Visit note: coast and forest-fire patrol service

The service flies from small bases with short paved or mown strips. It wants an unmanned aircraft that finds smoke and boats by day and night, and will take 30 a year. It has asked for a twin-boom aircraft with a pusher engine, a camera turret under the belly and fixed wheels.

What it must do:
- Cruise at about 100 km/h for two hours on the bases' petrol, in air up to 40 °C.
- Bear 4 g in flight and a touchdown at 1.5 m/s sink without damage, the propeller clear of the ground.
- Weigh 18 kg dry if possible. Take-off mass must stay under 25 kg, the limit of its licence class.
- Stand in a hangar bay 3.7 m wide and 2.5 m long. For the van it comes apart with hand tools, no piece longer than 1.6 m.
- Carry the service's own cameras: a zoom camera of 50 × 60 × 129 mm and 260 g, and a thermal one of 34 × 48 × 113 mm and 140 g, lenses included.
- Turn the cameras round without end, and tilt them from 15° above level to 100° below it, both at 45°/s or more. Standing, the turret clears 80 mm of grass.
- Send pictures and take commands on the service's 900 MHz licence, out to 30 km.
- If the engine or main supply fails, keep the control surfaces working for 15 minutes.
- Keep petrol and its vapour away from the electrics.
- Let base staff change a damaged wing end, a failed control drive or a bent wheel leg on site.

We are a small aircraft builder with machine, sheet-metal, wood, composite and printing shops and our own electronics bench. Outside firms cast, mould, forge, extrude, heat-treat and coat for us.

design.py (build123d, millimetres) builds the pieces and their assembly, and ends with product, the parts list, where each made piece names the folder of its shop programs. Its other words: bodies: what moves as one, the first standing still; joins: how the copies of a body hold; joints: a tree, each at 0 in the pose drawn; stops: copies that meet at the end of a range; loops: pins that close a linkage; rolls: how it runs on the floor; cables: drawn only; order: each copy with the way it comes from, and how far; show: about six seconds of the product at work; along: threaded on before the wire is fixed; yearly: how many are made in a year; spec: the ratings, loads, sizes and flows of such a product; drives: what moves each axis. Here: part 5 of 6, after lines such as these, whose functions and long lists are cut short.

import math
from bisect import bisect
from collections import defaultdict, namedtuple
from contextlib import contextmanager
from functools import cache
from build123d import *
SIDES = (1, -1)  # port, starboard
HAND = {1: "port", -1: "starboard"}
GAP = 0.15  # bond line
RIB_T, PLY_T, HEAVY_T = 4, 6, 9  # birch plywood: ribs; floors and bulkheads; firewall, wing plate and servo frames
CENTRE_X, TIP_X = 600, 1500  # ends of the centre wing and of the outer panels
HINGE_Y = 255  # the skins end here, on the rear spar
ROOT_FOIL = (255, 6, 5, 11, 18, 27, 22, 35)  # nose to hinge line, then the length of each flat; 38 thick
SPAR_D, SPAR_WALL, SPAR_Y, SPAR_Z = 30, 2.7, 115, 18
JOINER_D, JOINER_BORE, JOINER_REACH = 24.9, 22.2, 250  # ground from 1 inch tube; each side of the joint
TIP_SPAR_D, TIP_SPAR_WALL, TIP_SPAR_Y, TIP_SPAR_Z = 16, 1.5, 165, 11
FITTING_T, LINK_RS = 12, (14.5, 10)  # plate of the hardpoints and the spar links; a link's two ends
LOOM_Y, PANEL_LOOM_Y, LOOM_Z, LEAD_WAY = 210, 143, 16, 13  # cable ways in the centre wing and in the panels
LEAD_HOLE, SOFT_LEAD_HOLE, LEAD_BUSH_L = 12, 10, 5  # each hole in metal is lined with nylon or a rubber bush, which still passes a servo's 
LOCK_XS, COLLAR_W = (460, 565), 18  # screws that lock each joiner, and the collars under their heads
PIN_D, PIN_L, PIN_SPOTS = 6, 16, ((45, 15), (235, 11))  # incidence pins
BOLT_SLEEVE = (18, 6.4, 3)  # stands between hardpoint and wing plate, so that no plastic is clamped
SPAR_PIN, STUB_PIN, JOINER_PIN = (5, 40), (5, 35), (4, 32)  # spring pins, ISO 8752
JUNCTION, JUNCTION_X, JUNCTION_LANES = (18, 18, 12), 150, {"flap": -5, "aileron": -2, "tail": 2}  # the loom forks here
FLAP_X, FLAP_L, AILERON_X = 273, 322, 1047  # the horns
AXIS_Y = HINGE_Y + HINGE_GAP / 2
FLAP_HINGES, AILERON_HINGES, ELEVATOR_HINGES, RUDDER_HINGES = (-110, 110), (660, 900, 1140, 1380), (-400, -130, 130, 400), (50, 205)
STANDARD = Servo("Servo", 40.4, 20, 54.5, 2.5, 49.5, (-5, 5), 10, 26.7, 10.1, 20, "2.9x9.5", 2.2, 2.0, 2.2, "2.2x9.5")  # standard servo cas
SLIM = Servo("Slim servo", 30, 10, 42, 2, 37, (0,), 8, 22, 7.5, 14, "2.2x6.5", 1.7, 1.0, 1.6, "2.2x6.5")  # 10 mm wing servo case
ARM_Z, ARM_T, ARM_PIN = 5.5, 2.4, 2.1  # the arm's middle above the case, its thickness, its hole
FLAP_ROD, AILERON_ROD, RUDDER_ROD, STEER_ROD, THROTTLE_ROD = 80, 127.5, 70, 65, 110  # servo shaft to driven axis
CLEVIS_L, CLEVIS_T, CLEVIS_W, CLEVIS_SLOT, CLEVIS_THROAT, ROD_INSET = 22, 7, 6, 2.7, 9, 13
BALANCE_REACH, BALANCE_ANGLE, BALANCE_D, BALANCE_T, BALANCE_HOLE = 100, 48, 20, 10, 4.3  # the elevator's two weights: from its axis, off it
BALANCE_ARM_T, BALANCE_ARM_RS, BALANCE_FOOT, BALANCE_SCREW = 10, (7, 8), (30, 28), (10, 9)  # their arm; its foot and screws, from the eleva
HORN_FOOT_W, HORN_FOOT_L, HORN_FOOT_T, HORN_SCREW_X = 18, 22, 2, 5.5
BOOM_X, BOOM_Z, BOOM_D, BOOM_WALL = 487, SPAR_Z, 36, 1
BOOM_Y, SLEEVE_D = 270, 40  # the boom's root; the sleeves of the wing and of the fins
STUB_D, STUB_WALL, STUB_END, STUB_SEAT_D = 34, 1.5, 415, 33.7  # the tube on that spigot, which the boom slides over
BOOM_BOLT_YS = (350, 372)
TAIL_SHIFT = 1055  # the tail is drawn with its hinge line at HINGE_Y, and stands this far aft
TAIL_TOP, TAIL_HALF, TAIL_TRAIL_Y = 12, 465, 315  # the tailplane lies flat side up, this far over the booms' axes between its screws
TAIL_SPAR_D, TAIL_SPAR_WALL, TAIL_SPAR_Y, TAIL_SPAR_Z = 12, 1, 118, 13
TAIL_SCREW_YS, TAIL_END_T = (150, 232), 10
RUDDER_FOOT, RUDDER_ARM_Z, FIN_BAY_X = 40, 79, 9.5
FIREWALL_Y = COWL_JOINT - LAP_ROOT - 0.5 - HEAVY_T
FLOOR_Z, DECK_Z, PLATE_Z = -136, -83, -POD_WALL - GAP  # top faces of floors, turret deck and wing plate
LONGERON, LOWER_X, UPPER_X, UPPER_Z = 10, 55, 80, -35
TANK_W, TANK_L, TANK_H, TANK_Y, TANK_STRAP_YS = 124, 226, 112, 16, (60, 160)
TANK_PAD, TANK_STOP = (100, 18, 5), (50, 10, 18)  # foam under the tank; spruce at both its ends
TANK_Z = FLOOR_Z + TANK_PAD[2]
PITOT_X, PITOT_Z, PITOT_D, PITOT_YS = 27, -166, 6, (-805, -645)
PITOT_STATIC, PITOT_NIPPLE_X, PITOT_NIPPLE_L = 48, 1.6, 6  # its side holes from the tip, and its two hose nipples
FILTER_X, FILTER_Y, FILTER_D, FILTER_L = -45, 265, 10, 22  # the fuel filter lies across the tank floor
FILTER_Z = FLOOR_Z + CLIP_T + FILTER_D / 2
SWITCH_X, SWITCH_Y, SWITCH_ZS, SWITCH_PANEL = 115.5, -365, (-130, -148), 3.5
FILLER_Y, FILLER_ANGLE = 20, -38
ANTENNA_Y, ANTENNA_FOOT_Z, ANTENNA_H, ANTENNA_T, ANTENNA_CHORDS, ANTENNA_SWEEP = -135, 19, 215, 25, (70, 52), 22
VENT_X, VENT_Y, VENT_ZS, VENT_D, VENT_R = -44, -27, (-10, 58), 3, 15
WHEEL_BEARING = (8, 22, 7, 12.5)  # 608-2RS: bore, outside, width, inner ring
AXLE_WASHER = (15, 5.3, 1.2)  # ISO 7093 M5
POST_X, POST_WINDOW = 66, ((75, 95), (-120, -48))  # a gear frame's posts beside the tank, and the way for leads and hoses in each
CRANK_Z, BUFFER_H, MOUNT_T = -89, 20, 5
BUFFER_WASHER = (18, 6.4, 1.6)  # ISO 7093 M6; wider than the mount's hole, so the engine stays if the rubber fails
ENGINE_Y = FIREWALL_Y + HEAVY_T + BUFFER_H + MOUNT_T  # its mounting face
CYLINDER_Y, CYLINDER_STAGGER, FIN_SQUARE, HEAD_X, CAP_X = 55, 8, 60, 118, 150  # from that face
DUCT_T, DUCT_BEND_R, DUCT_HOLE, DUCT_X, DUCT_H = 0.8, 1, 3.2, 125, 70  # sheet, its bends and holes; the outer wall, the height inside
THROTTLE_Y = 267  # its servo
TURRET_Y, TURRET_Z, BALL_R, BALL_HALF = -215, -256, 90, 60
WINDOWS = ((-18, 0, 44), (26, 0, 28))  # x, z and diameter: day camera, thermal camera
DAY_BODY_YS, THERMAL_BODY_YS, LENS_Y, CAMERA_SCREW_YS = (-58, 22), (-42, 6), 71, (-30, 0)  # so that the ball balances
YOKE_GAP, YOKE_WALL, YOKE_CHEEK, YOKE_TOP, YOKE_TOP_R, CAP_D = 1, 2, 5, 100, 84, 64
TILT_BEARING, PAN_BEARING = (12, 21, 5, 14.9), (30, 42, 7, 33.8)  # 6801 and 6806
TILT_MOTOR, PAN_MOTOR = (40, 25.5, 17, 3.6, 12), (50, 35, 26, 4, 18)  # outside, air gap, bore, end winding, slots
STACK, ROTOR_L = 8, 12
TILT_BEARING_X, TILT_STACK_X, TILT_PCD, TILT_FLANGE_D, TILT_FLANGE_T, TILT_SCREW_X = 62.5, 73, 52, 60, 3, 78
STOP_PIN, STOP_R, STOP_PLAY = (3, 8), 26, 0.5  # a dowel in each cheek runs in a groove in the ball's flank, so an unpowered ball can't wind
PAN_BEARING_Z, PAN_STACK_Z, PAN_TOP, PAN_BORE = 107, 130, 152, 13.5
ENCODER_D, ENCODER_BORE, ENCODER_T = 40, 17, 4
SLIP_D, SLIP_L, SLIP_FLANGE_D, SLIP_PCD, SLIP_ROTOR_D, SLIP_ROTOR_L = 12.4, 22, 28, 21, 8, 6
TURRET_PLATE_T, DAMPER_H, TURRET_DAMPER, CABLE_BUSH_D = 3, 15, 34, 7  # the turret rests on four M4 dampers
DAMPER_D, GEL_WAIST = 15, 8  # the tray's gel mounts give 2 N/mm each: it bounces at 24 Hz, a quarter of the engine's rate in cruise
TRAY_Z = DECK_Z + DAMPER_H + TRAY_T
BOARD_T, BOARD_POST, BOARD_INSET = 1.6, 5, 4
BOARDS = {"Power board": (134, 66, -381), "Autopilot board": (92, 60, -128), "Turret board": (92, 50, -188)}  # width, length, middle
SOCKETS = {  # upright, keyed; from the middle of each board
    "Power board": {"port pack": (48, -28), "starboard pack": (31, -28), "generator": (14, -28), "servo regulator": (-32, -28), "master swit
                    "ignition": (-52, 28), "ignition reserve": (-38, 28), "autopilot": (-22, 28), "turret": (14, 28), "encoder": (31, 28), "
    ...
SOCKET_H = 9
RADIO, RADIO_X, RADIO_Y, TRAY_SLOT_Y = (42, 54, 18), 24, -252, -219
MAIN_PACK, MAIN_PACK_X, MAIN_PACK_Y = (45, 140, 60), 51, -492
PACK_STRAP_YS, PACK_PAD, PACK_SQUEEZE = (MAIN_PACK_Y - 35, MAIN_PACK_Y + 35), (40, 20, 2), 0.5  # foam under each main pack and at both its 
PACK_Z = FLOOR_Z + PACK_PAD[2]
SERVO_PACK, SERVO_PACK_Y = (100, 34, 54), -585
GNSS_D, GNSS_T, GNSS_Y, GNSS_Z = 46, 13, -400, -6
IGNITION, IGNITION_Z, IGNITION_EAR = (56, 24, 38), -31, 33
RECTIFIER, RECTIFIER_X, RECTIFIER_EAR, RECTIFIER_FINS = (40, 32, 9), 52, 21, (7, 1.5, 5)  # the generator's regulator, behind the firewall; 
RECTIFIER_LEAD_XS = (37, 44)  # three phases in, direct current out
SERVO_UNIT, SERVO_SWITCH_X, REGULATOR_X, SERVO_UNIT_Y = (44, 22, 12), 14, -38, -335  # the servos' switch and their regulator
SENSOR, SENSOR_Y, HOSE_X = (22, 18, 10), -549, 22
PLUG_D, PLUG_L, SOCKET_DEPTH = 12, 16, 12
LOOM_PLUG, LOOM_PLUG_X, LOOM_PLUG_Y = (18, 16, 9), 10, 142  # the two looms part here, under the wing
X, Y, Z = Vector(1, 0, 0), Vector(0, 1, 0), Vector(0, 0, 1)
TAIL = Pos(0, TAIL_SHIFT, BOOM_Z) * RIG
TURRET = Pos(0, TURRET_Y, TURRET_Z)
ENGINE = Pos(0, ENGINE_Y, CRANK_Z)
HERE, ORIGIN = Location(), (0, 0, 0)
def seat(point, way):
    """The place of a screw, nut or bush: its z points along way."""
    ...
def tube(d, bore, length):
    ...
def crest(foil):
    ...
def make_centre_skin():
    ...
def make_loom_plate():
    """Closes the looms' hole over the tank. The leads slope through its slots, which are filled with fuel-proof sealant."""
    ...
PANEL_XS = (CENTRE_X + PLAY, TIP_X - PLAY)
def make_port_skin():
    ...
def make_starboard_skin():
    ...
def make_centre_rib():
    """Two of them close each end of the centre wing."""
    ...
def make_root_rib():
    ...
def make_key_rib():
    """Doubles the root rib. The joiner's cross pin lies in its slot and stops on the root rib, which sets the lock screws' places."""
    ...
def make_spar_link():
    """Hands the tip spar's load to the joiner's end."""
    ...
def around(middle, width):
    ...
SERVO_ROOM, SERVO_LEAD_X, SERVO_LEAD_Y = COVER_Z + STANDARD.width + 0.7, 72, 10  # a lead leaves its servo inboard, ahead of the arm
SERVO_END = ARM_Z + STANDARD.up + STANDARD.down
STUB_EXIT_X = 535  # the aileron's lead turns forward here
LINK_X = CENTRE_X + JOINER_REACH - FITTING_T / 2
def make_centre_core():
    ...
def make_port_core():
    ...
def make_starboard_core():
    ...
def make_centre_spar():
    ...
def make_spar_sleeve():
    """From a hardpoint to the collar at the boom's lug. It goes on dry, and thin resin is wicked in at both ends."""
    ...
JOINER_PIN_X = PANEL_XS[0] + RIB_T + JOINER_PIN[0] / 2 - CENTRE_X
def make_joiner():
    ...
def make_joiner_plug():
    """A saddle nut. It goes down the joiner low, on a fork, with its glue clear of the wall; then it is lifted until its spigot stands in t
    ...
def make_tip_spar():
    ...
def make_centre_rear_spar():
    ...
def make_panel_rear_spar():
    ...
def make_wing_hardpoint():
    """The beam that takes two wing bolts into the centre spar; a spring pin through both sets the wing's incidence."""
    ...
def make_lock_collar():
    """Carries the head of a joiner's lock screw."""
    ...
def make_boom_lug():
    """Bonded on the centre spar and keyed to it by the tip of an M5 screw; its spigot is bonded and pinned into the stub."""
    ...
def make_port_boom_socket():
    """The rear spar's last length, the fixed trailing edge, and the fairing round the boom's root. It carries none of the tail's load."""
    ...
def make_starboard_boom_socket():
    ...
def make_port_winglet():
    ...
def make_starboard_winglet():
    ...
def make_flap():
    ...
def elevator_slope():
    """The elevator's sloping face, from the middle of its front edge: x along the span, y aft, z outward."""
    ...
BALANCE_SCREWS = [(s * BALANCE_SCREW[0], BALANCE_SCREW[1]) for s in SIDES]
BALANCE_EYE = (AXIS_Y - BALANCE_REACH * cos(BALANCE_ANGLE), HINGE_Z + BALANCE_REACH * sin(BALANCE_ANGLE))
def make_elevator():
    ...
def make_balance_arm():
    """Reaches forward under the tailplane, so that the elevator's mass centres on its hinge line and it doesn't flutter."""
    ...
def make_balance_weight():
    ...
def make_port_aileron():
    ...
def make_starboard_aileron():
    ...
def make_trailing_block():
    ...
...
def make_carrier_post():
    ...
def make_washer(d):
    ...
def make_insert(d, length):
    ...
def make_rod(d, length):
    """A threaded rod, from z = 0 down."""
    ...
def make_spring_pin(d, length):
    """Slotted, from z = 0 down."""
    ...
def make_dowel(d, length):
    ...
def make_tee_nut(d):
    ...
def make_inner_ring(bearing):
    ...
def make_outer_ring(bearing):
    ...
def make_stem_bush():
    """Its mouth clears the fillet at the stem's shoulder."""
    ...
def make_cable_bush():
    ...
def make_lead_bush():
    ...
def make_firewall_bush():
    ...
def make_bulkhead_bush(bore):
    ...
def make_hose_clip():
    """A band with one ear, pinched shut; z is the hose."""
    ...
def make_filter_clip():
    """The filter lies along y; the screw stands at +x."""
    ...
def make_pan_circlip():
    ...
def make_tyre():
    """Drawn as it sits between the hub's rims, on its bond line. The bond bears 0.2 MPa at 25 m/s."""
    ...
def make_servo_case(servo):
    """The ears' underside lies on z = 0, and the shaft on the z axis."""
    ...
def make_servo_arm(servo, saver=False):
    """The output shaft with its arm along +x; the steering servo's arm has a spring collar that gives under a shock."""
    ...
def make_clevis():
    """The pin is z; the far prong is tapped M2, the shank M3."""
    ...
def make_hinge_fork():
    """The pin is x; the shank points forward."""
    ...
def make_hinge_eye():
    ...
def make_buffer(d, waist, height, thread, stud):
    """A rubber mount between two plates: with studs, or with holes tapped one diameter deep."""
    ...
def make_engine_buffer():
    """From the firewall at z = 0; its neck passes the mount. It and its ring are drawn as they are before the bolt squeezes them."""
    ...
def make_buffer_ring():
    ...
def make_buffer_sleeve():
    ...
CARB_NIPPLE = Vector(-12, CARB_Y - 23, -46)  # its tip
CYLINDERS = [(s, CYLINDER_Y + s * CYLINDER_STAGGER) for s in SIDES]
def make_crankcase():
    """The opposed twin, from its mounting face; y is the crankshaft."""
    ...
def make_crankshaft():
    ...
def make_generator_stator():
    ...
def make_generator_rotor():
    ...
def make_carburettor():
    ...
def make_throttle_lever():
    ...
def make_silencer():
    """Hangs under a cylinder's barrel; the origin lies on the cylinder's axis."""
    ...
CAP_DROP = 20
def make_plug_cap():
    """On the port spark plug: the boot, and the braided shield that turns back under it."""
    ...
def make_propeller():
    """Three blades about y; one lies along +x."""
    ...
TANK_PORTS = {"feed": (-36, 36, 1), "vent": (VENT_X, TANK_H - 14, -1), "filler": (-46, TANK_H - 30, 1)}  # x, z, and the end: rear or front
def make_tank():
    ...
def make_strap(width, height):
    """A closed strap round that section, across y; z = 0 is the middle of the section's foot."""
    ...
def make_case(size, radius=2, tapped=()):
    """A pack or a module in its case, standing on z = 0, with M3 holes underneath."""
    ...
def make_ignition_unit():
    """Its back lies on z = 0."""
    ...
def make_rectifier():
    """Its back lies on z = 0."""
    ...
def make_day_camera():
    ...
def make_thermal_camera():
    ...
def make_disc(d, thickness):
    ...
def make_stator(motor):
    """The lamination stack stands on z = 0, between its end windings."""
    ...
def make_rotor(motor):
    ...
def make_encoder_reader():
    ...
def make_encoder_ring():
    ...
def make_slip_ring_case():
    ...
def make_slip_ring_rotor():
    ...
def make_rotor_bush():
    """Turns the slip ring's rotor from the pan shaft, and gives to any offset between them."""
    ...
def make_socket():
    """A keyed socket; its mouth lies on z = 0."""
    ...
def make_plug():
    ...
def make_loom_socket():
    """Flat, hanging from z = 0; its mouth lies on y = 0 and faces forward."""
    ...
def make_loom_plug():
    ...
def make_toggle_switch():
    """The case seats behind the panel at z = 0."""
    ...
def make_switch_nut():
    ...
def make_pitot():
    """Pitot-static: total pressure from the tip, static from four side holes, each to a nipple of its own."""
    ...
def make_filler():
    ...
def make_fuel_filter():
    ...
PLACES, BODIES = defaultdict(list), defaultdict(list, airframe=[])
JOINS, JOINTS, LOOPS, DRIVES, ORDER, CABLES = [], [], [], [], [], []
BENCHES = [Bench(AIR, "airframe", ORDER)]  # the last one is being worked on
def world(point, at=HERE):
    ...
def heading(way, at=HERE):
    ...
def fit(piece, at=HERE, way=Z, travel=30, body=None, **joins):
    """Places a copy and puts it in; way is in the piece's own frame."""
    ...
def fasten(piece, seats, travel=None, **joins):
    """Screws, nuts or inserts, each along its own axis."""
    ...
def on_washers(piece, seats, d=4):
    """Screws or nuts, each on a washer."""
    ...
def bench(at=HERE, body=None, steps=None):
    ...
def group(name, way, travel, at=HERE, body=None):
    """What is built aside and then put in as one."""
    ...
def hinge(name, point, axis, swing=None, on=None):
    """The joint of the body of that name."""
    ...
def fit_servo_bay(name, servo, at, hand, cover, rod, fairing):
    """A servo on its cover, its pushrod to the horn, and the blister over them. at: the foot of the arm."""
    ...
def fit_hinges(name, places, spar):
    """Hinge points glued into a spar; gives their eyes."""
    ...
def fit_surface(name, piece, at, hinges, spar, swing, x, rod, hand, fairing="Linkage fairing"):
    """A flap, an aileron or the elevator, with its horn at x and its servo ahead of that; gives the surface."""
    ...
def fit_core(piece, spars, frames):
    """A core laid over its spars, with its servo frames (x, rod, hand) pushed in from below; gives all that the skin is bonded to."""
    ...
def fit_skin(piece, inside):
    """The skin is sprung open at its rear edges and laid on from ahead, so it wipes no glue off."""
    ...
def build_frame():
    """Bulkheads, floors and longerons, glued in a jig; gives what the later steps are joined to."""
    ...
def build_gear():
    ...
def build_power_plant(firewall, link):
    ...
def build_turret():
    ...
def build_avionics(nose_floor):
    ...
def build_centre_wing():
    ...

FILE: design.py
def build_outer_panel(s):
    hand, half_turn = HAND[s].title(), Rot(0, 0, 90 - 90 * s)
    with group(f"{HAND[s]} panel", X * s, JOINER_REACH + 10):
        root = fit("Root rib", Pos(s * (PANEL_XS[0] + RIB_T / 2) - RIB_T / 2, 0, 0))
        roots = [root, fit("Key rib", Pos(s * (PANEL_XS[0] + 1.5 * RIB_T) - RIB_T / 2, 0, 0), X * s, glue=root)]
        with group(f"{HAND[s]} joiner", X, JOINER_REACH + 20, Pos(s * CENTRE_X, SPAR_Y, SPAR_Z) * half_turn):
            joiner = fit("Joiner", glue=roots)
            fit("Joiner pin", seat((JOINER_PIN_X, JOINER_PIN[1] / 2, 0), Y), travel=JOINER_PIN[1] + 2, press=joiner)
            for x in reversed(LOCK_XS):
                fit("Joiner plug", Pos(x - CENTRE_X, 0, 0), [-Z * 3, -X * JOINER_REACH], glue=joiner)
        spar = fit("Tip spar", seat((s * PANEL_XS[0], TIP_SPAR_Y, TIP_SPAR_Z), X * s), glue=roots)
        for y, z in PIN_SPOTS:
            fit("Incidence pin", seat((s * (PANEL_XS[0] + 2 * RIB_T), y, z), -X * s), glue=roots)
        link = fit("Spar link", Pos(s * LINK_X, 0, 0), X * s, TIP_X - LINK_X + FITTING_T, glue=[joiner, spar])
        fasten("Lead bush", [seat((s * LINK_X + side * (FITTING_T / 2 + 1 - LEAD_BUSH_L), PANEL_LOOM_Y, LOOM_Z), X * side) for side in SIDES], press=link)
        core, frame = fit_core(f"{hand} core", [joiner, spar, roots[1]], [(s * AILERON_X, AILERON_ROD, s)])
        middle = Pos(0, HINGE_Y - PLY_T / 2, 0)
        web = fit("Panel rear spar", middle * half_turn * middle.inverse(), Y * s, glue=[*roots, core])
        skin = fit_skin(f"{hand} skin", [*roots, core, frame, web])
        fit(f"{hand} winglet", way=X * s, glue=[skin, spar])
        fit_surface(f"{HAND[s]} aileron", f"{hand} aileron", HERE, [s * x for x in AILERON_HINGES], web, (-20, 20), s * AILERON_X, AILERON_ROD, s)
    fasten("Button screw M5x16", [Pos(s * x, SPAR_Y, crest(ROOT_FOIL)) for x in LOCK_XS])


def build_tailplane():
    spar = fit("Tail spar", seat((1 - TAIL_HALF, TAIL_SPAR_Y, TAIL_SPAR_Z), X))
    core, frame = fit_core("Tail core", spar, [(0, FLAP_ROD, 1)])
    ribs = []
    for s in SIDES:
        ribs.append(fit("Tail end rib", Pos(s * (TAIL_HALF - TAIL_END_T / 2), 0, 0), X * s, glue=[spar, core]))
        fasten("Insert M4", [seat((s * TAIL_HALF, *on_boom_axis(y)), X * s) for y in TAIL_SCREW_YS], press=ribs[-1])
    web = fit("Tail rear spar", way=Y, glue=[core, *ribs])
    fit_skin("Tail skin", [*ribs, core, frame, web])
    elevator = fit_surface("elevator", "Elevator", HERE, ELEVATOR_HINGES, web, (-25, 25), 0, FLAP_ROD, 1, "Tail fairing")
    with bench(body="elevator"):
        fit("Balance arm", way=elevator_slope().z_dir, glue=elevator)
        fasten("Tapping screw 2.2x9.5", [elevator_slope().location * Pos(x, y, HORN_FOOT_T) for x, y in BALANCE_SCREWS])
        faces = [seat((s * BALANCE_ARM_T / 2, *BALANCE_EYE), X * s) for s in SIDES]
        fasten("Balance weight", faces)
        fasten("Screw M4x40", [faces[0] * Pos(0, 0, BALANCE_T)])
        fasten("Lock nut M4", [faces[1] * Pos(0, 0, BALANCE_T)])


def build_boom(s):
    hand, name = HAND[s].title(), f"{HAND[s]} rudder"
    boom = fit("Boom", Pos(0, -TAIL_SHIFT, 0))
    fit("Boom tail liner", way=Y, travel=110, glue=boom)
    fin = fit(f"{hand} fin", way=Y, travel=220, glue=boom)
    eyes = fit_hinges(name, [Pos(0, AXIS_Y, z) * Rot(0, 90, 0) for z in RUDDER_HINGES], fin)
    fit(f"{hand} rudder", way=Y, body=name, glue=eyes)
    hinge(name, (0, AXIS_Y, RUDDER_ARM_Z), Z, (-25, 25))
    fit_servo_bay(name, SLIM, fin_bay(s), -s, f"{hand} fin cover", RUDDER_ROD, "Fin fairing")


def build_tail():
    """The tail's leads are latched into the stubs by hand; their slack then goes into the booms as these slide on."""
    boss = SLEEVE_D / 2 + 0.5
    with group("tail", Y, STUB_END + PLUG_L - BOOM_Y + 10):
        with bench(TAIL):
            build_tailplane()
        for s in SIDES:
            with group(f"{HAND[s]} boom", X * s, 40, Pos(s * BOOM_X, TAIL_SHIFT, BOOM_Z)):
                build_boom(s)
            on_washers("Screw M4x50", [seat((s * (BOOM_X + boss), TAIL_SHIFT + y, BOOM_Z), X * s) for y in TAIL_SCREW_YS])
    for s in SIDES:
        on_washers("Screw M4x45", [Pos(s * BOOM_X, y, BOOM_Z + BOOM_D / 2) for y in BOOM_BOLT_YS])
        on_washers("Lock nut M4", [seat((s * BOOM_X, y, BOOM_Z - BOOM_D / 2), -Z) for y in BOOM_BOLT_YS])


NOSE_FLOOR, FIREWALL, THROTTLE = build_frame()
WHEELS = build_gear()
build_power_plant(FIREWALL, THROTTLE)
build_turret()
build_avionics(NOSE_FLOOR)
build_centre_wing()
build_tail()
for wing_side in SIDES:
    build_outer_panel(wing_side)


# ---------------------------------------------------------------- Cables and hoses
def cable(d, colour, *corners, ends_on=None):
    """A lead through its corners, each rounded to three diameters."""
    points, body = [Vector(corner) for corner in corners], BENCHES[-1].body
    ways = [(b - a).normalized() for a, b in zip(points, points[1:])]
    stations = [(points[0], ways[0])]
    for corner, before, after in zip(points[1:], ways, ways[1:]):
        reach = 3 * d * math.tan(math.radians(before.get_angle(after)) / 2)
        stations += [(corner - before * reach, before), (corner + after * reach, after)]
    through = [[body, world(point), heading(way)] for point, way in stations] + [[ends_on or body, world(points[-1]), heading(ways[-1])]]
    CABLES.append({"d": d, "finish": f"{colour} rubber", "through": through})


def plugged(board, name, height):
    """The two corners of a lead that comes down from that height into a socket."""
    x, y = SOCKETS[board][name]
    top = (FLOOR_Z if board == "Power board" else TRAY_Z) + BOARD_POST + BOARD_T + SOCKET_H
    return [Vector(x, BOARDS[board][2] + y, z) for z in (height, top)]


def power(name, height):
    return plugged("Power board", name, height)[::-1]


def autopilot(name, height):
    return plugged("Autopilot board", name, height)


def turret_board(name, height):
    return plugged("Turret board", name, height)

def wire_pod():
    radio_top, pack_end, pack_top, bay_z = TRAY_Z + RADIO[2], MAIN_PACK_Y + MAIN_PACK[1] / 2, PACK_Z + MAIN_PACK[2], FLOOR_Z + 36
    for s in SIDES:
        lead = power(f"{HAND[s]} pack", pack_top + 18)
        cable(5, "red", *lead, (s * MAIN_PACK_X, pack_end - 19, lead[1].Z), (s * MAIN_PACK_X, pack_end - 19, pack_top))
    tags_x = SWITCH_X - SWITCH_PANEL - 13.9

    def on_unit(x, y, height):
        """The two corners of a lead that comes down onto the servos' switch or regulator."""
        return [(x, SERVO_UNIT_Y + y, z) for z in (height, FLOOR_Z + SERVO_UNIT[2])]

    for name, z, x in zip(("master switch", "ignition switch"), SWITCH_ZS, (88, 82)):
        lead = power(name, bay_z - 6)
        cable(2.5, "black", *lead, (x, lead[1].Y, lead[1].Z), (x, SWITCH_Y - 2.4, z - 2.4), (tags_x, SWITCH_Y - 2.4, z - 2.4))
    pole = Vector(tags_x, SWITCH_Y + 2.4, SWITCH_ZS[0] + 2.4)  # the master switch's second pole works the servo switch
    cable(2.5, "black", pole, pole - X * 9, (pole.X - 9, pole.Y, -92), *on_unit(SERVO_SWITCH_X + 4, -6, -92))
    cable(4, "black", *power("autopilot", -33), *autopilot("power", -33))
    cable(3, "red", *power("turret", -37), *turret_board("power", -37))
    for name, s in (("radio", 1), ("encoder", -1)):
        cable(3, "red", *power(name, -31 - 2 * s), (s * RADIO_X, RADIO_Y - 20, -31 - 2 * s), (s * RADIO_X, RADIO_Y - 20, radio_top))
    unit_back, lane_x, lane_z = FIREWALL_Y + HEAVY_T + IGNITION[1], POST_WINDOW[0][0] + 9, POST_WINDOW[1][1] - 8

    def through_the_bay(name, side, start_y):
        """From ahead of the front bulkhead, through the main one and both gear frames, to the firewall's hole."""
        (x, z, _), (rear_x, rear_z) = BAY_WAYS[name], FIREWALL_WAYS[name]
        return [(x, start_y, z), (x, -40, z), (side * lane_x, 10, lane_z), (side * lane_x, 273, lane_z), (rear_x, 273, rear_z)]

    (x, z), (phases, outlet) = FIREWALL_WAYS["generator"], (Vector(lead_x, ENGINE_BAY_Y + 6, CRANK_Z + RECTIFIER[1] / 2) for lead_x in RECTIFIER_LEAD_XS)
    cable(4, "black", phases, (phases.X, phases.Y, z), (phases.X, 336, z), (20, 356, z), (20, 356, CRANK_Z + 22.4))
    cable(4, "red", *power("generator", -70), *through_the_bay("generator", 1, -345), (x, 315, z), outlet + Z * 16, outlet)
    x, z = FIREWALL_WAYS["ignition"]
    cable(3, "red", *power("ignition", -58), *through_the_bay("ignition", -1, -335), (x, 312, z), (-IGNITION[0] / 2, 312, z))
    cable(3, "red", *power("ignition reserve", -96), *on_unit(SERVO_SWITCH_X - 2, 6, -96))
    for s, y in CYLINDERS:  # the high-tension leads stay behind the firewall, so the ignition comes off whole; they pass round the outside of the ducts
        cap, over = Vector(s * (CAP_X - 18), ENGINE_Y + y - 7, CRANK_Z - CAP_DROP), CRANK_Z + DUCT_H / 2 + 7
        cable(5, "grey", (s * 14, unit_back, -33), (s * 14, unit_back + 19, -33), (s * 55, 342, -33), (s * 76, 342, over), (cap.X, 342, over), (cap.X, 342, cap.Z), cap)
    cable(3, "black", (0, unit_back, -34), (0, 400, -34), (0, 400, CRANK_Z + 30))  # Hall sensor
    cable(4, "red", *power("servo regulator", -104), *on_unit(REGULATOR_X - 14, 0, -104))
    cable(4, "red", *on_unit(REGULATOR_X + 8, 5, -108)[::-1], *on_unit(SERVO_SWITCH_X - 18, 5, -108))
    cable(5, "red", (-16, SERVO_PACK_Y + SERVO_PACK[1] / 2, -100), (-16, -380, -100), *on_unit(SERVO_SWITCH_X - 10, -4, -100))
    cable(5, "red", *on_unit(SERVO_SWITCH_X + 16, -4, -90)[::-1], (-30, -345, -28), *autopilot("servo supply", -28))
    cable(2, "black", *on_unit(SERVO_SWITCH_X + 8, 6, -80)[::-1], (46, -335, -40), *autopilot("reserve", -40))
    cable(2.5, "black", (0, STEER_SERVO_Y - 26, FLOOR_Z + STANDARD.up), (0, STEER_SERVO_Y - 26, -90), (-48, -335, -26), (-48, -140, -26), *autopilot("steering", -32))
    (x, z, d), low = BAY_WAYS["throttle"], POST_WINDOW[1][0] + 8
    cable(d, "black", (SLIM.length - SLIM.nose, THROTTLE_Y, -120), (lane_x, THROTTLE_Y, low), (lane_x, 5, low), (x, -35, z), *autopilot("throttle", z))
    cable(3, "black", (4, GNSS_Y, GNSS_Z - GAP - GNSS_T), (4, GNSS_Y, -29), *autopilot("satellite", -29))
    cable(3, "black", (6, SENSOR_Y, FLOOR_Z + SENSOR[2]), (6, SENSOR_Y, -98), (10, -425, -98), (12, -345, -25), *autopilot("airspeed", -25))
    cable(3, "black", (31, RADIO_Y + 10, radio_top), (31, RADIO_Y + 10, -33), *autopilot("radio", -33))
    cable(3, "black", *turret_board("autopilot", -36)[::-1], *autopilot("turret", -36))
    cable(3, "blue", (-10, RADIO_Y, radio_top), (-10, RADIO_Y, -35), (10, RADIO_Y, -35), (10, RADIO_Y, radio_top))  # video to the radio
    cable(3, "black", (RADIO_X, RADIO_Y + 20, radio_top), (RADIO_X, RADIO_Y + 20, -12), (0, ANTENNA_Y, -12), (0, ANTENNA_Y, ANTENNA_FOOT_Z + RADIATOR_Z))  # 50 ohm
    sensor_z = FLOOR_Z + SENSOR[2] / 2
    for s in SIDES:  # total and static pressure
        x, y = PITOT_X + s * PITOT_NIPPLE_X, SENSOR_Y + 2.5 * s
        cable(3, "white", (x, PITOT_YS[1] + PITOT_NIPPLE_L, PITOT_Z), (x, -600, PITOT_Z), (HOSE_X + s * PITOT_NIPPLE_X, y, PITOT_Z), (HOSE_X + s * PITOT_NIPPLE_X, y, sensor_z), (SENSOR[0] / 2, y, sensor_z))


def pipe_fuel():
    feed, vent, filler = (Vector(x, TANK_Y + TANK_L / 2 + end * (TANK_L / 2 + 6), TANK_Z + z) for x, z, end in TANK_PORTS.values())
    inlet, outlet = (Vector(x, FILTER_Y, FILTER_Z) for x in around(FILTER_X, FILTER_L))
    cable(5, "yellow", feed, (feed.X, FILTER_Y, feed.Z), (inlet.X - 19, FILTER_Y, feed.Z), inlet - X * 19, inlet)
    (x, z), nipple = FIREWALL_WAYS["fuel"], ENGINE.position + CARB_NIPPLE
    cable(5, "yellow", outlet, (x, FILTER_Y, z), (x, 304, z), (nipple.X, 314, nipple.Z), nipple)
    cable(4, "yellow", vent, (VENT_X, VENT_Y, vent.Z), (VENT_X, VENT_Y, VENT_ZS[0]))
    valve, turn = pod_seat(FILLER_Y, FILLER_ANGLE, -1, -1), FILTER_Y + 7
    cable(5, "yellow", *((valve * Pos(0, 0, depth)).position for depth in (-12, -29)), (-96, 60, -146), (-86, 130, -88), (-85, turn, -80), (filler.X, turn, filler.Z), filler)


def wire_wing(s):
    def side(*corners):
        return [(s * x, y, z) for x, y, z in corners]

    def to_servo(x, rod, y, z):
        """From a way at y and z round to the end of the servo's case."""
        turn, lead_y, lead_z = x - SERVO_LEAD_X, AXIS_Y - rod - SERVO_LEAD_Y, shaft_height(STANDARD) + 1
        return [(turn, y, z), (turn, lead_y, lead_z), (x - SERVO_END, lead_y, lead_z)]

    inlet, outlet = around(JUNCTION_X, JUNCTION[0])
    flap_y, aileron_y, tail_y = (LOOM_Y + lane for lane in JUNCTION_LANES.values())
    x, plug_z, (front, back) = LOOM_PLUG_X, -GAP - LOOM_PLUG[2] / 2, around(LOOM_PLUG_Y, 2 * LOOM_PLUG[1])
    way_x, way_z, d = BAY_WAYS[f"{HAND[s]} wing"]
    cable(d, "black", *autopilot(f"{HAND[s]} wing", way_z)[::-1], (way_x, -40, way_z), *side((x, 0, -14.6), (x, 90, -14.6), (x, 112, plug_z), (x, front, plug_z)))
    cable(6, "black", *side((x, back, plug_z), (x, 176, plug_z), (x, 196, LOOM_Z), (40, LOOM_Y, LOOM_Z), (inlet, LOOM_Y, LOOM_Z)))
    cable(2.5, "black", *side((outlet, flap_y, LOOM_Z), *to_servo(FLAP_X, FLAP_ROD, flap_y, LOOM_Z)))
    cable(3, "black", *side((outlet, aileron_y, LOOM_Z), (STUB_EXIT_X, aileron_y, LOOM_Z), (STUB_EXIT_X, PANEL_LOOM_Y, LOOM_Z), (CENTRE_X - SOCKET_DEPTH, PANEL_LOOM_Y, LOOM_Z)))
    cable(3, "black", *side((CENTRE_X + PLUG_L, PANEL_LOOM_Y, LOOM_Z), *to_servo(AILERON_X, AILERON_ROD, PANEL_LOOM_Y, LOOM_Z)))
    past_bolts = [(BOOM_X, BOOM_BOLT_YS[0] - 40), (BOOM_X + 7.5, BOOM_BOLT_YS[0] - 15), (BOOM_X + 7.5, BOOM_BOLT_YS[1] + 8), (BOOM_X, STUB_END - 20), (BOOM_X, STUB_END - SOCKET_DEPTH)]
    cable(4, "black", *side((outlet, tail_y, LOOM_Z), (BOOM_X, tail_y, LOOM_Z), *((x, y, BOOM_Z) for x, y in past_bolts)))
    tail, low = TAIL_SHIFT, BOOM_Z - 8.5
    fin_y, fin_z = tail + AXIS_Y - RUDDER_ROD - 2, BOOM_Z + RUDDER_ARM_Z - ARM_Z - SLIM.up - SLIM.down

    def down_the_boom(x):
        return [(x, STUB_END + PLUG_L, BOOM_Z), (x, STUB_END + 30, BOOM_Z), (x, STUB_END + 60, low)]

    x = BOOM_X + 1.4
    cable(2.5, "black", *side(*down_the_boom(x), (x, tail + FIN_LEAD_Y, low), (x, tail + FIN_LEAD_Y, fin_z - 12), (BOOM_X - 1, fin_y, fin_z - 12), (BOOM_X - 1, fin_y, fin_z)))
    if s == 1:
        x, in_tailplane = BOOM_X - 1.4, [(TAIL * Pos(*corner)).position for corner in to_servo(0, FLAP_ROD, *on_boom_axis(STUB_LEAD_Y))]
        cable(2.5, "black", *down_the_boom(x), (x, tail + 165, low), (x, tail + STUB_LEAD_Y, BOOM_Z), *in_tailplane)


def wire_turret():
    ring_top, radio_top = TURRET_Z + PAN_TOP + TURRET_PLATE_T + 7, TRAY_Z + RADIO[2]
    cable(3, "black", (2, TURRET_Y, ring_top), (2, TURRET_Y - 1, -75), (2, TRAY_SLOT_Y - 3, -58), (2, TRAY_SLOT_Y - 3, -50), (0, TRAY_SLOT_Y - 14, -32), *turret_board("slip ring", -32))
    cable(2, "blue", (-3, TURRET_Y, ring_top), (-3, TURRET_Y - 1, -80), (-10, TRAY_SLOT_Y, -68), (-10, TRAY_SLOT_Y, -36), (-RADIO_X, RADIO_Y + 18, -36), (-RADIO_X, RADIO_Y + 18, radio_top))
    for (x, _), name, ends in zip(PAN_LEADS, ("pan encoder", "pan motor"), (PAN_ENCODER_Z + 1, PAN_STACK_Z + STACK + PAN_MOTOR[3])):
        cable(1.8, "black", (x, TRAY_SLOT_Y, TURRET_Z + ends), (x, TRAY_SLOT_Y, -38), *turret_board(name, -38))
    with bench(TURRET, "pan"):
        top, lane = PAN_TOP + TURRET_PLATE_T - SLIP_L - 6, YOKE_TOP - 4.6
        cable(2, "black", (1.5, 0, top), (1.5, 0, lane), (77, 0, lane), (77, 0, 38), (83.2, 0, 25), (83.2, 0, TILT_MOTOR[0] / 2 - 1.6))
        cable(1.8, "black", (-1.5, 2, top), (-1.5, 2, lane), (-77, 2, lane), (-77, 4, 38), (-83.2, 4, 25), (-83.2, 4, 15), (-TILT_STACK_X - ENCODER_T, 4, 15))
        cable(2.4, "blue", (-1.5, -1.5, top), (-1.5, -1.5, lane), (-77, -1.5, lane), (-77, 0, 38), (-83.3, 0, 25), (-84.5, 0, 0), (WINDOWS[0][0] - 25, 0, 0), ends_on="tilt")
    with bench(TURRET, "tilt"):
        cable(2.4, "blue", (WINDOWS[0][0] + 25, -53, 0), (WINDOWS[1][0], -53, 0), (WINDOWS[1][0], THERMAL_BODY_YS[0], 0))


wire_pod()
pipe_fuel()
for wing_side in SIDES:
    wire_wing(wing_side)
wire_turret()


def copies(piece, shape):
    return [at * shape for at in PLACES[piece]]


if __name__ == "__main__":
    assembly = Compound(children=[
        *copies("Main bulkhead", make_main_bulkhead()),  # Main bulkhead
        *copies("Bulkhead bush 3", make_bulkhead_bush(3)),  # Bulkhead bush 3
        *copies("Bulkhead bush 4", make_bulkhead_bush(4)),  # Bulkhead bush 4
        *copies("Bulkhead bush 6", make_bulkhead_bush(6)),  # Bulkhead bush 6
        *copies("Turret deck", make_turret_deck()),  # Turret deck
        *copies("Front bulkhead", make_front_bulkhead()),  # Front bulkhead
        *copies("Tank floor", make_tank_floor()),  # Tank floor
        *copies("Wing plate", make_wing_plate()),  # Wing plate
        *copies("Tee nut M6", make_tee_nut(6)),  # Tee nut M6
        *copies("Firewall", make_firewall()),  # Firewall
        *copies("Upper longeron", make_upper_longeron()),  # Upper longeron
        *copies("Saddle web", make_saddle_web()),  # Saddle web
        *copies("Lower longeron", make_lower_longeron()),  # Lower longeron
        *copies("Rear gear frame", make_rear_gear_frame()),  # Rear gear frame
        *copies("Front gear frame", make_front_gear_frame()),  # Front gear frame
        *copies("Nose floor", make_nose_floor()),  # Nose floor
        *copies("Nose former", make_nose_former()),  # Nose former
        *copies("Damper", make_buffer(DAMPER_D, GEL_WAIST, DAMPER_H, 4, 0)),  # Damper
        *copies("Washer M4", make_washer(4)),  # Washer M4
        *copies("Screw M4x10", make_screw("Screw M4x10")),  # Screw M4x10
        *copies("Steering housing", make_steering_housing()),  # Steering housing
        *copies("Keel hardpoint", make_keel_hardpoint()),  # Keel hardpoint
        *copies("Stem bush", make_stem_bush()),  # Stem bush
        *copies("Screw M4x12", make_screw("Screw M4x12")),  # Screw M4x12
        *copies("Mid shell", make_mid_shell()),  # Mid shell
        *copies("Aft shell", make_aft_shell()),  # Aft shell
        *copies("Nose shell", make_nose_shell()),  # Nose shell
        *copies("Pitot tube", make_pitot()),  # Pitot tube
        *copies("Insert M3", make_insert(3, 5)),  # Insert M3
        *copies("Fuel filler", make_filler()),  # Fuel filler
        *copies("Gear bearer", make_gear_bearer()),  # Gear bearer
        *copies("Tee nut M5", make_tee_nut(5)),  # Tee nut M5
        *copies("Main bow", make_main_bow()),  # Main bow
        *copies("Washer M5", make_washer(5)),  # Washer M5
        *copies("Screw M5x50", make_screw("Screw M5x50")),  # Screw M5x50
        *copies("Stub axle", make_stub_axle()),  # Stub axle
        *copies("Wheel spacer", make_wheel_spacer()),  # Wheel spacer
        *copies("Wheel hub", make_wheel_hub()),  # Wheel hub
        *copies("Tyre", make_tyre()),  # Tyre
        *copies("Wheel bearing inner ring", make_inner_ring(WHEEL_BEARING)),  # Wheel bearing inner ring
        *copies("Wheel bearing outer ring", make_outer_ring(WHEEL_BEARING)),  # Wheel bearing outer ring
        *copies("Axle washer", tube(*AXLE_WASHER)),  # Axle washer
        *copies("Button screw M5x10", make_screw("Button screw M5x10")),  # Button screw M5x10
        *copies("Lock nut M8", make_nut("ISO7040 M8")),  # Lock nut M8
        *copies("Steering stem", make_steering_stem()),  # Steering stem
        *copies("Nose spring", make_nose_spring()),  # Nose spring
        *copies("Screw M5x10", make_screw("Screw M5x10")),  # Screw M5x10
        *copies("Nose fork", make_nose_fork()),  # Nose fork
        *copies("Screw M5x16", make_screw("Screw M5x16")),  # Screw M5x16
        *copies("Lock nut M5", make_nut("ISO7040 M5")),  # Lock nut M5
        *copies("Screw M8x70", make_screw("Screw M8x70")),  # Screw M8x70
        *copies("Tiller", make_tiller()),  # Tiller
        *copies("Steering servo", make_servo_case(STANDARD)),  # Steering servo
        *copies("Steering servo arm", make_servo_arm(STANDARD, saver=True)),  # Steering servo arm
        *copies("Tapping screw 2.9x9.5", make_screw("Tapping screw 2.9x9.5")),  # Tapping screw 2.9x9.5
        *copies("Pushrod M3x39", make_rod(3, 39)),  # Pushrod M3x39
        *copies("Nut M3", make_nut("ISO4032 M3")),  # Nut M3
        *copies("Clevis", make_clevis()),  # Clevis
        *copies("Clevis pin", make_screw("Screw M2x8")),  # Clevis pin
        *copies("Slim servo", make_servo_case(SLIM)),  # Slim servo
        *copies("Slim servo arm", make_servo_arm(SLIM)),  # Slim servo arm
        *copies("Tapping screw 2.2x6.5", make_screw("Tapping screw 2.2x6.5")),  # Tapping screw 2.2x6.5
        *copies("Fuel filter", make_fuel_filter()),  # Fuel filter
        *copies("Hose clip", make_hose_clip()),  # Hose clip
        *copies("Filter clip", make_filter_clip()),  # Filter clip
        *copies("Firewall bush", make_firewall_bush()),  # Firewall bush
        *copies("Engine mount", make_engine_mount()),  # Engine mount
        *copies("Engine buffer", make_engine_buffer()),  # Engine buffer
        *copies("Buffer sleeve", make_buffer_sleeve()),  # Buffer sleeve
        *copies("Buffer ring", make_buffer_ring()),  # Buffer ring
        *copies("Buffer washer", tube(*BUFFER_WASHER)),  # Buffer washer
        *copies("Screw M6x45", make_screw("Screw M6x45")),  # Screw M6x45
        *copies("Crankcase", make_crankcase()),  # Crankcase
        *copies("Generator stator", make_generator_stator()),  # Generator stator
        *copies("Carburettor", make_carburettor()),  # Carburettor
        *copies("Silencer", make_silencer()),  # Silencer
        *copies("Plug cap", make_plug_cap()),  # Plug cap
        *copies("Crankshaft", make_crankshaft()),  # Crankshaft
        *copies("Generator rotor", make_generator_rotor()),  # Generator rotor
        *copies("Throttle lever", make_throttle_lever()),  # Throttle lever
        *copies("Screw M5x12", make_screw("Screw M5x12")),  # Screw M5x12
        *copies("Washer M6", make_washer(6)),  # Washer M6
        *copies("Pushrod M3x84", make_rod(3, 84)),  # Pushrod M3x84
        *copies("Ignition unit", make_ignition_unit()),  # Ignition unit
        *copies("Rectifier", make_rectifier()),  # Rectifier
        *copies("Port baffle", make_port_baffle()),  # Port baffle
        *copies("Starboard baffle", make_starboard_baffle()),  # Starboard baffle
        *copies("Cooling duct", make_cooling_duct()),  # Cooling duct
        *copies("Tank pad", make_case(TANK_PAD)),  # Tank pad
        *copies("Tank stop", make_tank_stop()),  # Tank stop
        *copies("Tank", make_tank()),  # Tank
        *copies("Tank strap", make_strap(TANK_W, TANK_H + TANK_PAD[2] + PLY_T + LONGERON)),  # Tank strap
        *copies("Cowl", make_cowl()),  # Cowl
        *copies("Button screw M3x6", make_screw("Button screw M3x6")),  # Button screw M3x6
        *copies("Vent pipe", make_vent_pipe()),  # Vent pipe
        *copies("Propeller", make_propeller()),  # Propeller
        *copies("Propeller clamp", make_propeller_clamp()),  # Propeller clamp
        *copies("Screw M5x40", make_screw("Screw M5x40")),  # Screw M5x40
        *copies("Spinner", make_spinner()),  # Spinner
        *copies("Pan housing", make_pan_housing()),  # Pan housing
        *copies("Pan bearing inner ring", make_inner_ring(PAN_BEARING)),  # Pan bearing inner ring
        *copies("Pan bearing outer ring", make_outer_ring(PAN_BEARING)),  # Pan bearing outer ring
        *copies("Pan shaft", make_pan_shaft()),  # Pan shaft
        *copies("Pan circlip", make_pan_circlip()),  # Pan circlip
        *copies("Pan stator", make_stator(PAN_MOTOR)),  # Pan stator
        *copies("Pan rotor", make_rotor(PAN_MOTOR)),  # Pan rotor
        *copies("Encoder seat", make_encoder_seat()),  # Encoder seat
        *copies("Encoder reader", make_encoder_reader()),  # Encoder reader
        *copies("Encoder ring", make_encoder_ring()),  # Encoder ring
        *copies("Turret plate", make_turret_plate()),  # Turret plate
        *copies("Cable bush", make_cable_bush()),  # Cable bush
        *copies("Lead bush", make_lead_bush()),  # Lead bush
        *copies("Screw M3x8", make_screw("Screw M3x8")),  # Screw M3x8
        *copies("Slip ring", make_slip_ring_case()),  # Slip ring
        *copies("Slip ring rotor", make_slip_ring_rotor()),  # Slip ring rotor
        *copies("Rotor bush", make_rotor_bush()),  # Rotor bush
        *copies("Screw M3x5", make_screw("Screw M3x5")),  # Screw M3x5
        *copies("Turret damper", make_buffer(DAMPER_D, DAMPER_D - 1.4, DAMPER_H, 4, 10)),  # Turret damper
        *copies("Lock nut M4", make_nut("ISO10511 M4")),  # Lock nut M4
        *copies("Turret carrier", make_turret_carrier()),  # Turret carrier
        *copies("Carrier post", make_carrier_post()),  # Carrier post
        *copies("Yoke", make_yoke()),  # Yoke
        *copies("Screw M3x10", make_screw("Screw M3x10")),  # Screw M3x10
        *copies("Ball shell", make_ball_shell()),  # Ball shell
        *copies("Tilt hub", make_tilt_hub()),  # Tilt hub
        *copies("Tilt stop pin", make_dowel(*STOP_PIN)),  # Tilt stop pin
        *copies("Tilt housing", make_tilt_housing()),  # Tilt housing
        *copies("Tilt bearing inner ring", make_inner_ring(TILT_BEARING)),  # Tilt bearing inner ring
        *copies("Tilt bearing outer ring", make_outer_ring(TILT_BEARING)),  # Tilt bearing outer ring
        *copies("Tilt motor shaft", make_tilt_motor_shaft()),  # Tilt motor shaft
        *copies("Tilt stator", make_stator(TILT_MOTOR)),  # Tilt stator
        *copies("Tilt rotor", make_rotor(TILT_MOTOR)),  # Tilt rotor
        *copies("Shaft nut", make_nut("ISO4035 M10x0.75")),  # Shaft nut
        *copies("Yoke cap", make_yoke_cap()),  # Yoke cap
        *copies("Screw M3x16", make_screw("Screw M3x16")),  # Screw M3x16
        *copies("Tilt cable shaft", make_tilt_cable_shaft()),  # Tilt cable shaft
        *copies("Camera shelf", make_camera_shelf()),  # Camera shelf
        *copies("Day camera", make_day_camera()),  # Day camera
        *copies("Thermal camera", make_thermal_camera()),  # Thermal camera
        *copies("Screw M3x6", make_screw("Screw M3x6")),  # Screw M3x6
        *copies("Ball face", make_ball_face()),  # Ball face
        *copies("Day window", make_disc(WINDOWS[0][2], GLASS_T)),  # Day window
        *copies("Thermal window", make_disc(WINDOWS[1][2], GLASS_T)),  # Thermal window
        *copies("Toggle switch", make_toggle_switch()),  # Toggle switch
        *copies("Switch nut", make_switch_nut()),  # Switch nut
        *copies("Board spacer", tube(6, 3.2, BOARD_POST)),  # Board spacer
        *copies("Power board", make_power_board()),  # Power board
        *copies("Tapping screw 2.9x13", make_screw("Tapping screw 2.9x13")),  # Tapping screw 2.9x13
        *copies("Servo switch", make_case(SERVO_UNIT)),  # Servo switch
        *copies("Servo regulator", make_case(SERVO_UNIT)),  # Servo regulator
        *copies("Avionics tray", make_avionics_tray()),  # Avionics tray
        *copies("Autopilot board", make_autopilot_board()),  # Autopilot board
        *copies("Turret board", make_turret_board()),  # Turret board
        *copies("Data link radio", make_case(RADIO, 2, RADIO_TAPS)),  # Data link radio
        *copies("Video encoder", make_case(RADIO, 2, RADIO_TAPS)),  # Video encoder
        *copies("Screw M4x6", make_screw("Screw M4x6")),  # Screw M4x6
        *copies("Airspeed sensor", make_case(SENSOR)),  # Airspeed sensor
        *copies("Servo pack", make_case(SERVO_PACK, 4)),  # Servo pack
        *copies("Servo pack strap", make_strap(SERVO_PACK[1], SERVO_PACK[2] + PLY_T)),  # Servo pack strap
        *copies("Pack stop", make_pack_stop()),  # Pack stop
        *copies("Pack pad", make_case(PACK_PAD)),  # Pack pad
        *copies("Main pack", make_case(MAIN_PACK, 4)),  # Main pack
        *copies("Main pack strap", make_strap(MAIN_PACK[0], MAIN_PACK[2] + PACK_PAD[2] + PLY_T + LONGERON)),  # Main pack strap
        *copies("Nose hatch", make_nose_hatch()),  # Nose hatch
        *copies("Satellite receiver", make_disc(GNSS_D, GNSS_T)),  # Satellite receiver
        *copies("Top hatch", make_top_hatch()),  # Top hatch
        *copies("Antenna blade", make_antenna()),  # Antenna blade
        *copies("Radiator", make_radiator()),  # Radiator
        *copies("Antenna sleeve", make_antenna_sleeve()),  # Antenna sleeve
        *copies("Button screw M3x8", make_screw("Button screw M3x8")),  # Button screw M3x8
        *copies("Centre spar", make_centre_spar()),  # Centre spar
        *copies("Wing hardpoint", make_wing_hardpoint()),  # Wing hardpoint
        *copies("Spar pin", make_spring_pin(*SPAR_PIN)),  # Spar pin
        *copies("Spar sleeve", make_spar_sleeve()),  # Spar sleeve
        *copies("Lock collar", make_lock_collar()),  # Lock collar
        *copies("Boom lug", make_boom_lug()),  # Boom lug
        *copies("Boom stub", make_boom_stub()),  # Boom stub
        *copies("Stub pin", make_spring_pin(*STUB_PIN)),  # Stub pin
        *copies("Screw M5x8", make_screw("Screw M5x8")),  # Screw M5x8
        *copies("Centre core", make_centre_core()),  # Centre core
        *copies("Centre rib", make_centre_rib()),  # Centre rib
        *copies("Servo frame", make_servo_frame()),  # Servo frame
        *copies("Loom junction", make_case(JUNCTION)),  # Loom junction
        *copies("Centre rear spar", make_centre_rear_spar()),  # Centre rear spar
        *copies("Centre skin", make_centre_skin()),  # Centre skin
        *copies("Trailing block", make_trailing_block()),  # Trailing block
        *copies("Port boom socket", make_port_boom_socket()),  # Port boom socket
        *copies("Wing socket", make_socket()),  # Wing socket
        *copies("Wing plug", make_plug()),  # Wing plug
        *copies("Loom socket", make_loom_socket()),  # Loom socket
        *copies("Loom plug", make_loom_plug()),  # Loom plug
        *copies("Loom plate", make_loom_plate()),  # Loom plate
        *copies("Tail lead socket", make_socket()),  # Tail lead socket
        *copies("Hinge eye", make_hinge_eye()),  # Hinge eye
        *copies("Hinge fork", make_hinge_fork()),  # Hinge fork
        *copies("Flap", make_flap()),  # Flap
        *copies("Horn", make_horn()),  # Horn
        *copies("Tapping screw 2.2x9.5", make_screw("Tapping screw 2.2x9.5")),  # Tapping screw 2.2x9.5
        *copies("Port servo cover", make_port_servo_cover()),  # Port servo cover
        *copies("Servo", make_servo_case(STANDARD)),  # Servo
        *copies("Servo arm", make_servo_arm(STANDARD)),  # Servo arm
        *copies("Pushrod M3x54", make_rod(3, 54)),  # Pushrod M3x54
        *copies("Linkage fairing", make_linkage_fairing()),  # Linkage fairing
        *copies("Starboard boom socket", make_starboard_boom_socket()),  # Starboard boom socket

        *copies("Starboard servo cover", make_starboard_servo_cover()),  # Starboard servo cover
        *copies("Bolt sleeve", tube(*BOLT_SLEEVE)),  # Bolt sleeve
        *copies("Screw M6x25", make_screw("Screw M6x25")),  # Screw M6x25
        *copies("Tail spar", make_tail_spar()),  # Tail spar
        *copies("Tail core", make_tail_core()),  # Tail core
        *copies("Tail end rib", make_tail_end_rib()),  # Tail end rib
        *copies("Insert M4", make_insert(4, 8)),  # Insert M4
        *copies("Tail rear spar", make_tail_rear_spar()),  # Tail rear spar
        *copies("Tail skin", make_tail_skin()),  # Tail skin
        *copies("Elevator", make_elevator()),  # Elevator
        *copies("Balance arm", make_balance_arm()),  # Balance arm
        *copies("Balance weight", make_balance_weight()),  # Balance weight
        *copies("Tail fairing", make_linkage_fairing()),  # Tail fairing
        *copies("Boom", make_boom()),  # Boom
        *copies("Boom root liner", make_boom_root_liner()),  # Boom root liner
        *copies("Tail lead plug", make_plug()),  # Tail lead plug
        *copies("Boom tail liner", make_boom_tail_liner()),  # Boom tail liner
        *copies("Port fin", make_port_fin()),  # Port fin
        *copies("Port rudder", make_port_rudder()),  # Port rudder
        *copies("Port fin cover", make_port_fin_cover()),  # Port fin cover
        *copies("Pushrod M3x44", make_rod(3, 44)),  # Pushrod M3x44
        *copies("Fin fairing", make_fin_fairing()),  # Fin fairing
        *copies("Screw M4x40", make_screw("Screw M4x40")),  # Screw M4x40
        *copies("Starboard fin", make_starboard_fin()),  # Starboard fin
        *copies("Starboard rudder", make_starboard_rudder()),  # Starboard rudder
        *copies("Starboard fin cover", make_starboard_fin_cover()),  # Starboard fin cover
        *copies("Screw M4x45", make_screw("Screw M4x45")),  # Screw M4x45
        *copies("Screw M4x50", make_screw("Screw M4x50")),  # Screw M4x50
        *copies("Root rib", make_root_rib()),  # Root rib
        *copies("Key rib", make_key_rib()),  # Key rib
        *copies("Joiner", make_joiner()),  # Joiner
        *copies("Joiner pin", make_spring_pin(*JOINER_PIN)),  # Joiner pin
        *copies("Joiner plug", make_joiner_plug()),  # Joiner plug
        *copies("Tip spar", make_tip_spar()),  # Tip spar
        *copies("Incidence pin", make_dowel(PIN_D, PIN_L)),  # Incidence pin
        *copies("Spar link", make_spar_link()),  # Spar link
        *copies("Port core", make_port_core()),  # Port core
        *copies("Panel rear spar", make_panel_rear_spar()),  # Panel rear spar
        *copies("Port skin", make_port_skin()),  # Port skin
        *copies("Port winglet", make_port_winglet()),  # Port winglet
        *copies("Port aileron", make_port_aileron()),  # Port aileron
        *copies("Pushrod M3x102", make_rod(3, 102)),  # Pushrod M3x102
        *copies("Button screw M5x16", make_screw("Button screw M5x16")),  # Button screw M5x16
        *copies("Starboard core", make_starboard_core()),  # Starboard core
        *copies("Starboard skin", make_starboard_skin()),  # Starboard skin
        *copies("Starboard winglet", make_starboard_winglet()),  # Starboard winglet
        *copies("Starboard aileron", make_starboard_aileron()),  # Starboard aileron
    ])

GREY, DARK = "#d9dee4 paint", "dark grey paint"
MADE = {  # material and finish: pieces
    ("PA12", GREY): ["Nose shell", "Mid shell", "Aft shell", "Cowl", "Nose hatch", "Top hatch", "Antenna blade", "Spinner", "Fin fairing", "Tail fairing", "Horn", "Balance arm", "Loom plate",
                     *(f"{hand} {piece}" for hand in ("Port", "Starboard") for piece in ("boom socket", "winglet", "fin", "rudder", "servo cover", "fin cover"))],
    ("PA12", "#aab4c0 paint"): ["Yoke", "Yoke cap", "Ball shell", "Ball face"],
    ("PA12", DARK): ["Linkage fairing"],
    ("PA12", "white plastic"): ["Keel hardpoint", "Lock collar", "Tail end rib", "Boom root liner", "Boom tail liner"],
    ("ASA", GREY): ["Centre skin", "Port skin", "Starboard skin", "Tail skin"],
    ("foam", "white plastic"): ["Centre core", "Port core", "Starboard core", "Tail core"],  # rigid, closed cells, 150 kg/m3
    ("spruce", GREY): ["Flap", "Elevator", "Port aileron", "Starboard aileron", "Trailing block"],
    ("spruce", "spruce"): ["Upper longeron", "Lower longeron", "Tank stop"],
    ("beech", GREY): ["Gear bearer"],
    ("plywood", GREY): ["Centre rear spar", "Panel rear spar", "Tail rear spar"],
    ("plywood", "birch"): ["Nose former", "Front bulkhead", "Main bulkhead", "Firewall", "Nose floor", "Turret deck", "Tank floor", "Wing plate", "Saddle web", "Centre rib", "Root rib", "Servo frame",
                           "Key rib", "Front gear frame", "Rear gear frame", "Pack stop"],
    ("aluminium 7075-T6", "aluminium"): ["Centre spar", "Spar sleeve", "Joiner", "Tip spar", "Tail spar", "Wing hardpoint", "Spar link", "Boom lug", "Boom stub", "Steering stem", "Propeller clamp"],
    ("aluminium 7075-T6", GREY): ["Boom", "Main bow", "Nose spring"],
    ("aluminium 5052-H32", GREY): ["Nose fork"],
    ("aluminium 5052-H32", "aluminium"): ["Camera shelf", "Avionics tray", "Cooling duct", "Port baffle", "Starboard baffle"],
    ("aluminium 6061-T6", "aluminium"): ["Steering housing", "Tiller", "Wheel spacer", "Engine mount", "Pan housing", "Pan shaft", "Turret plate", "Turret carrier", "Joiner plug", "Tilt housing", "Tilt motor shaft", "Tilt cable shaft",
                                         "Tilt hub", "Encoder seat"],
    ("aluminium 6061-T6", "dark grey paint"): ["Wheel hub"],
    ("alloy steel 42CrMo4", "zinc steel"): ["Stub axle"],
    ("brass C360", GREY): ["Balance weight"],
    ("brass C260", "brass"): ["Radiator", "Antenna sleeve"],
    ("stainless steel 304", "stainless steel"): ["Vent pipe"],
    ("FR4", "green"): list(BOARDS),
}
SHARED_FOLDERS = {"Tail fairing": "Linkage fairing"}
CATALOGUE = {"Nut M3": "ISO4032 M3", "Lock nut M4": "ISO10511 M4", "Lock nut M5": "ISO7040 M5", "Lock nut M8": "ISO7040 M8", "Shaft nut": "ISO4035 M10x0.75", **{f"Washer M{d}": f"ISO7089 M{d}" for d in WASHERS},
             "Insert M3": "INSERT M3x5", "Insert M4": "INSERT M4x8", "Incidence pin": f"ISO2338 {PIN_D}x{PIN_L}", "Tilt stop pin": "ISO2338 {}x{}".format(*STOP_PIN),
             **{f"Tilt bearing {ring} ring": "BEARING 6801" for ring in ("inner", "outer")},
             **{piece: " ".join(screw_standard(piece)) for piece in PLACES if piece.startswith(("Screw", "Button screw", "Tapping screw"))},
             **{piece: piece.replace("Pushrod", "ROD") for piece in PLACES if piece.startswith("Pushrod")}}


def thread(d, start, way, length, male=False, pitch=None):
    end = Vector(start) + way * length
    return {"male": male, "d": d, "pitch": pitch or {2: 0.4, 3: 0.5, 4: 0.7, 5: 0.8, 6: 1}[d], "from": list(start), "to": [round(v, 4) for v in end]}


def unit(name, material, finish, grams, *threads):
    return {"bought": name, "material": material, "finish": finish, "grams": grams, **({"threads": list(threads)} if threads else {})}


# The servos are made for two lithium cells: rated at 7.4 V, they bear 8.4
SERVO = "digital servo, 40 x 20 case, steel gears, 7.4 V 2.6 A, 2 N m, with 20 mm arm"
SAVER_SERVO = "digital servo, 40 x 20 case, steel gears, 7.4 V 2.6 A, 2 N m, with spring servo saver"
SLIM_SERVO = "digital servo, 10 mm wing case, steel gears, 7.4 V 1.5 A, 1 N m, with 14 mm arm"
PETROL_TWIN = "petrol aero motor, 60 cc opposed two-stroke twin, 3.4 kW at 8000 rpm, with carburettor, silencers and three-phase 100 W generator"
PAN_UNIT, TILT_UNIT = "frameless gimbal motor 50 x 8, bore 26, wound 10 ohm for 12 V, 0.2 N m", "frameless gimbal motor 40 x 8, bore 17, wound 10 ohm for 12 V, 0.1 N m"
ENCODER, SLIP_RING = "magnetic ring encoder 40 x 4, bore 17, 17 bit, 3.3 V", "capsule slip ring 12.4 mm, 24 ways, 2 A"
HINGE_POINT, CONNECTOR, PAN_RACE = "nylon hinge point 1/8 inch with steel pin", "keyed latching connector, 3 poles, 5 A", "thin section bearing 30 x 42 x 7"
TOGGLE, STRAP = "toggle switch M6, on-on, DPDT, 3 A 28 V", "hook-and-loop strap 20 x 1"
TAIL_CONNECTOR, LOOM_CONNECTOR = "keyed latching connector, 6 poles, 3 A, crimped contacts", "flat keyed latching connector, 12 poles, 3 A"
WHEEL_RACE = "deep groove ball bearing 608-2RS, 8 x 22 x 7, sealed on both sides"
ENGINE_BUFFER = "silicone isolator 20 x 20 with neck, on a flanged steel sleeve for M6, to 200 C"


def spring_pin(size, kilonewtons, grams):
    return unit("slotted spring pin ISO 8752 {} x {}, heavy duty, {} kN".format(*size, kilonewtons), "spring steel", "oiled spring steel", grams)


BOUGHT = {
    "Servo": unit(SERVO, "PA6-GF30", "black plastic", 58.8),
    "Servo arm": unit(SERVO, "PA6-GF30", "black plastic", 2),
    "Steering servo": unit(SAVER_SERVO, "PA6-GF30", "black plastic", 58.8),
    "Steering servo arm": unit(SAVER_SERVO, "PA6-GF30", "black plastic", 5),
    "Slim servo": unit(SLIM_SERVO, "aluminium", "black plastic", 26),
    "Slim servo arm": unit(SLIM_SERVO, "PA6-GF30", "black plastic", 1),
    "Clevis": unit("clevis M3 for a 2 mm screw", "aluminium", "aluminium", 1.2, thread(3, (CLEVIS_L, 0, 0), -X, CLEVIS_L - CLEVIS_THROAT - 1), thread(2, (0, 0, -CLEVIS_SLOT / 2), -Z, (CLEVIS_T - CLEVIS_SLOT) / 2)),
    "Clevis pin": unit("screw-in clevis pin 2 x 8, plain ground shank, M2 at the tip only", "steel", "blackened steel", 0.3, thread(2, (0, 0, -(CLEVIS_T + CLEVIS_SLOT) / 2), -Z, 8 - (CLEVIS_T + CLEVIS_SLOT) / 2, True)),
    "Joiner pin": spring_pin(JOINER_PIN, 11.24, 1.9),
    "Stub pin": spring_pin(STUB_PIN, 17.54, 3.2),
    "Spar pin": spring_pin(SPAR_PIN, 17.54, 3.687),
    "Hinge fork": unit(HINGE_POINT, "PA6", "white plastic", 0.3),
    "Hinge eye": unit(HINGE_POINT, "PA6", "white plastic", 0.2),
    "Wing socket": unit(CONNECTOR, "PA6-GF30", "black plastic", 3),
    "Loom junction": unit("potted junction for a servo loom, 12 cores", "PA6-GF30", "black plastic", 6),
    "Bolt sleeve": unit("plain spacer 18 x 6.4 x 3", "aluminium", "aluminium", 1.8),
    "Cable bush": unit("flanged rubber cable bush, bore 4, for a 7 mm hole", "rubber", "black rubber", 0.2),
    "Firewall bush": unit("split flanged cable bush, bore 5, for a 14 mm hole", "rubber FKM", "black rubber", 3),
    **{f"Bulkhead bush {d}": unit(f"split flanged cable bush, bore {d}, for an 18 mm hole", "rubber FKM", "black rubber", 3.7) for _, _, d in BAY_WAYS.values()},
    "Hose clip": {**unit("one-ear hose clip for 5 mm hose, 3 x 0.5, stainless", "stainless steel", "stainless steel", 0.3), "flexible": True},
    "Lead bush": unit("rubber cable bush, bore 10, 5 long, for a 12 mm hole", "rubber", "black rubber", 0.3),
    "Rotor bush": unit("rubber sleeve 8 x 13.5 x 5", "rubber", "black rubber", 0.6),
    "Tail lead socket": unit(TAIL_CONNECTOR, "PA6-GF30", "black plastic", 3),
    "Tail lead plug": unit(TAIL_CONNECTOR, "PA6-GF30", "black plastic", 4),
    "Loom socket": unit(LOOM_CONNECTOR, "PA6-GF30", "black plastic", 4),
    "Loom plug": unit(LOOM_CONNECTOR, "PA6-GF30", "black plastic", 4),
    "Servo switch": unit("fail-on electronic battery switch for servos, two inputs through ideal diodes, 8.4 V 25 A, off only while its toggle is closed, with a second outlet and a voltage tap", "aluminium", "blackened steel", 24),
    "Servo regulator": unit("switching servo regulator, 9 to 25 V in, 8.4 V 10 A out, 20 A peak", "aluminium", "blackened steel", 24),
    "Tank pad": unit("self-adhesive foam pad 100 x 18 x 5, fuel-proof", "foam", "black rubber", 1.3),
    "Pack pad": unit("self-adhesive foam pad 40 x 20 x 2, non-slip", "foam", "black rubber", 0.3),
    "Filter clip": {**unit("nylon P-clip 10 mm, 10 wide, M3, black", "PA6", "black plastic", 0.85), "flexible": True},
    "Wing plug": unit(CONNECTOR, "PA6-GF30", "black plastic", 4),
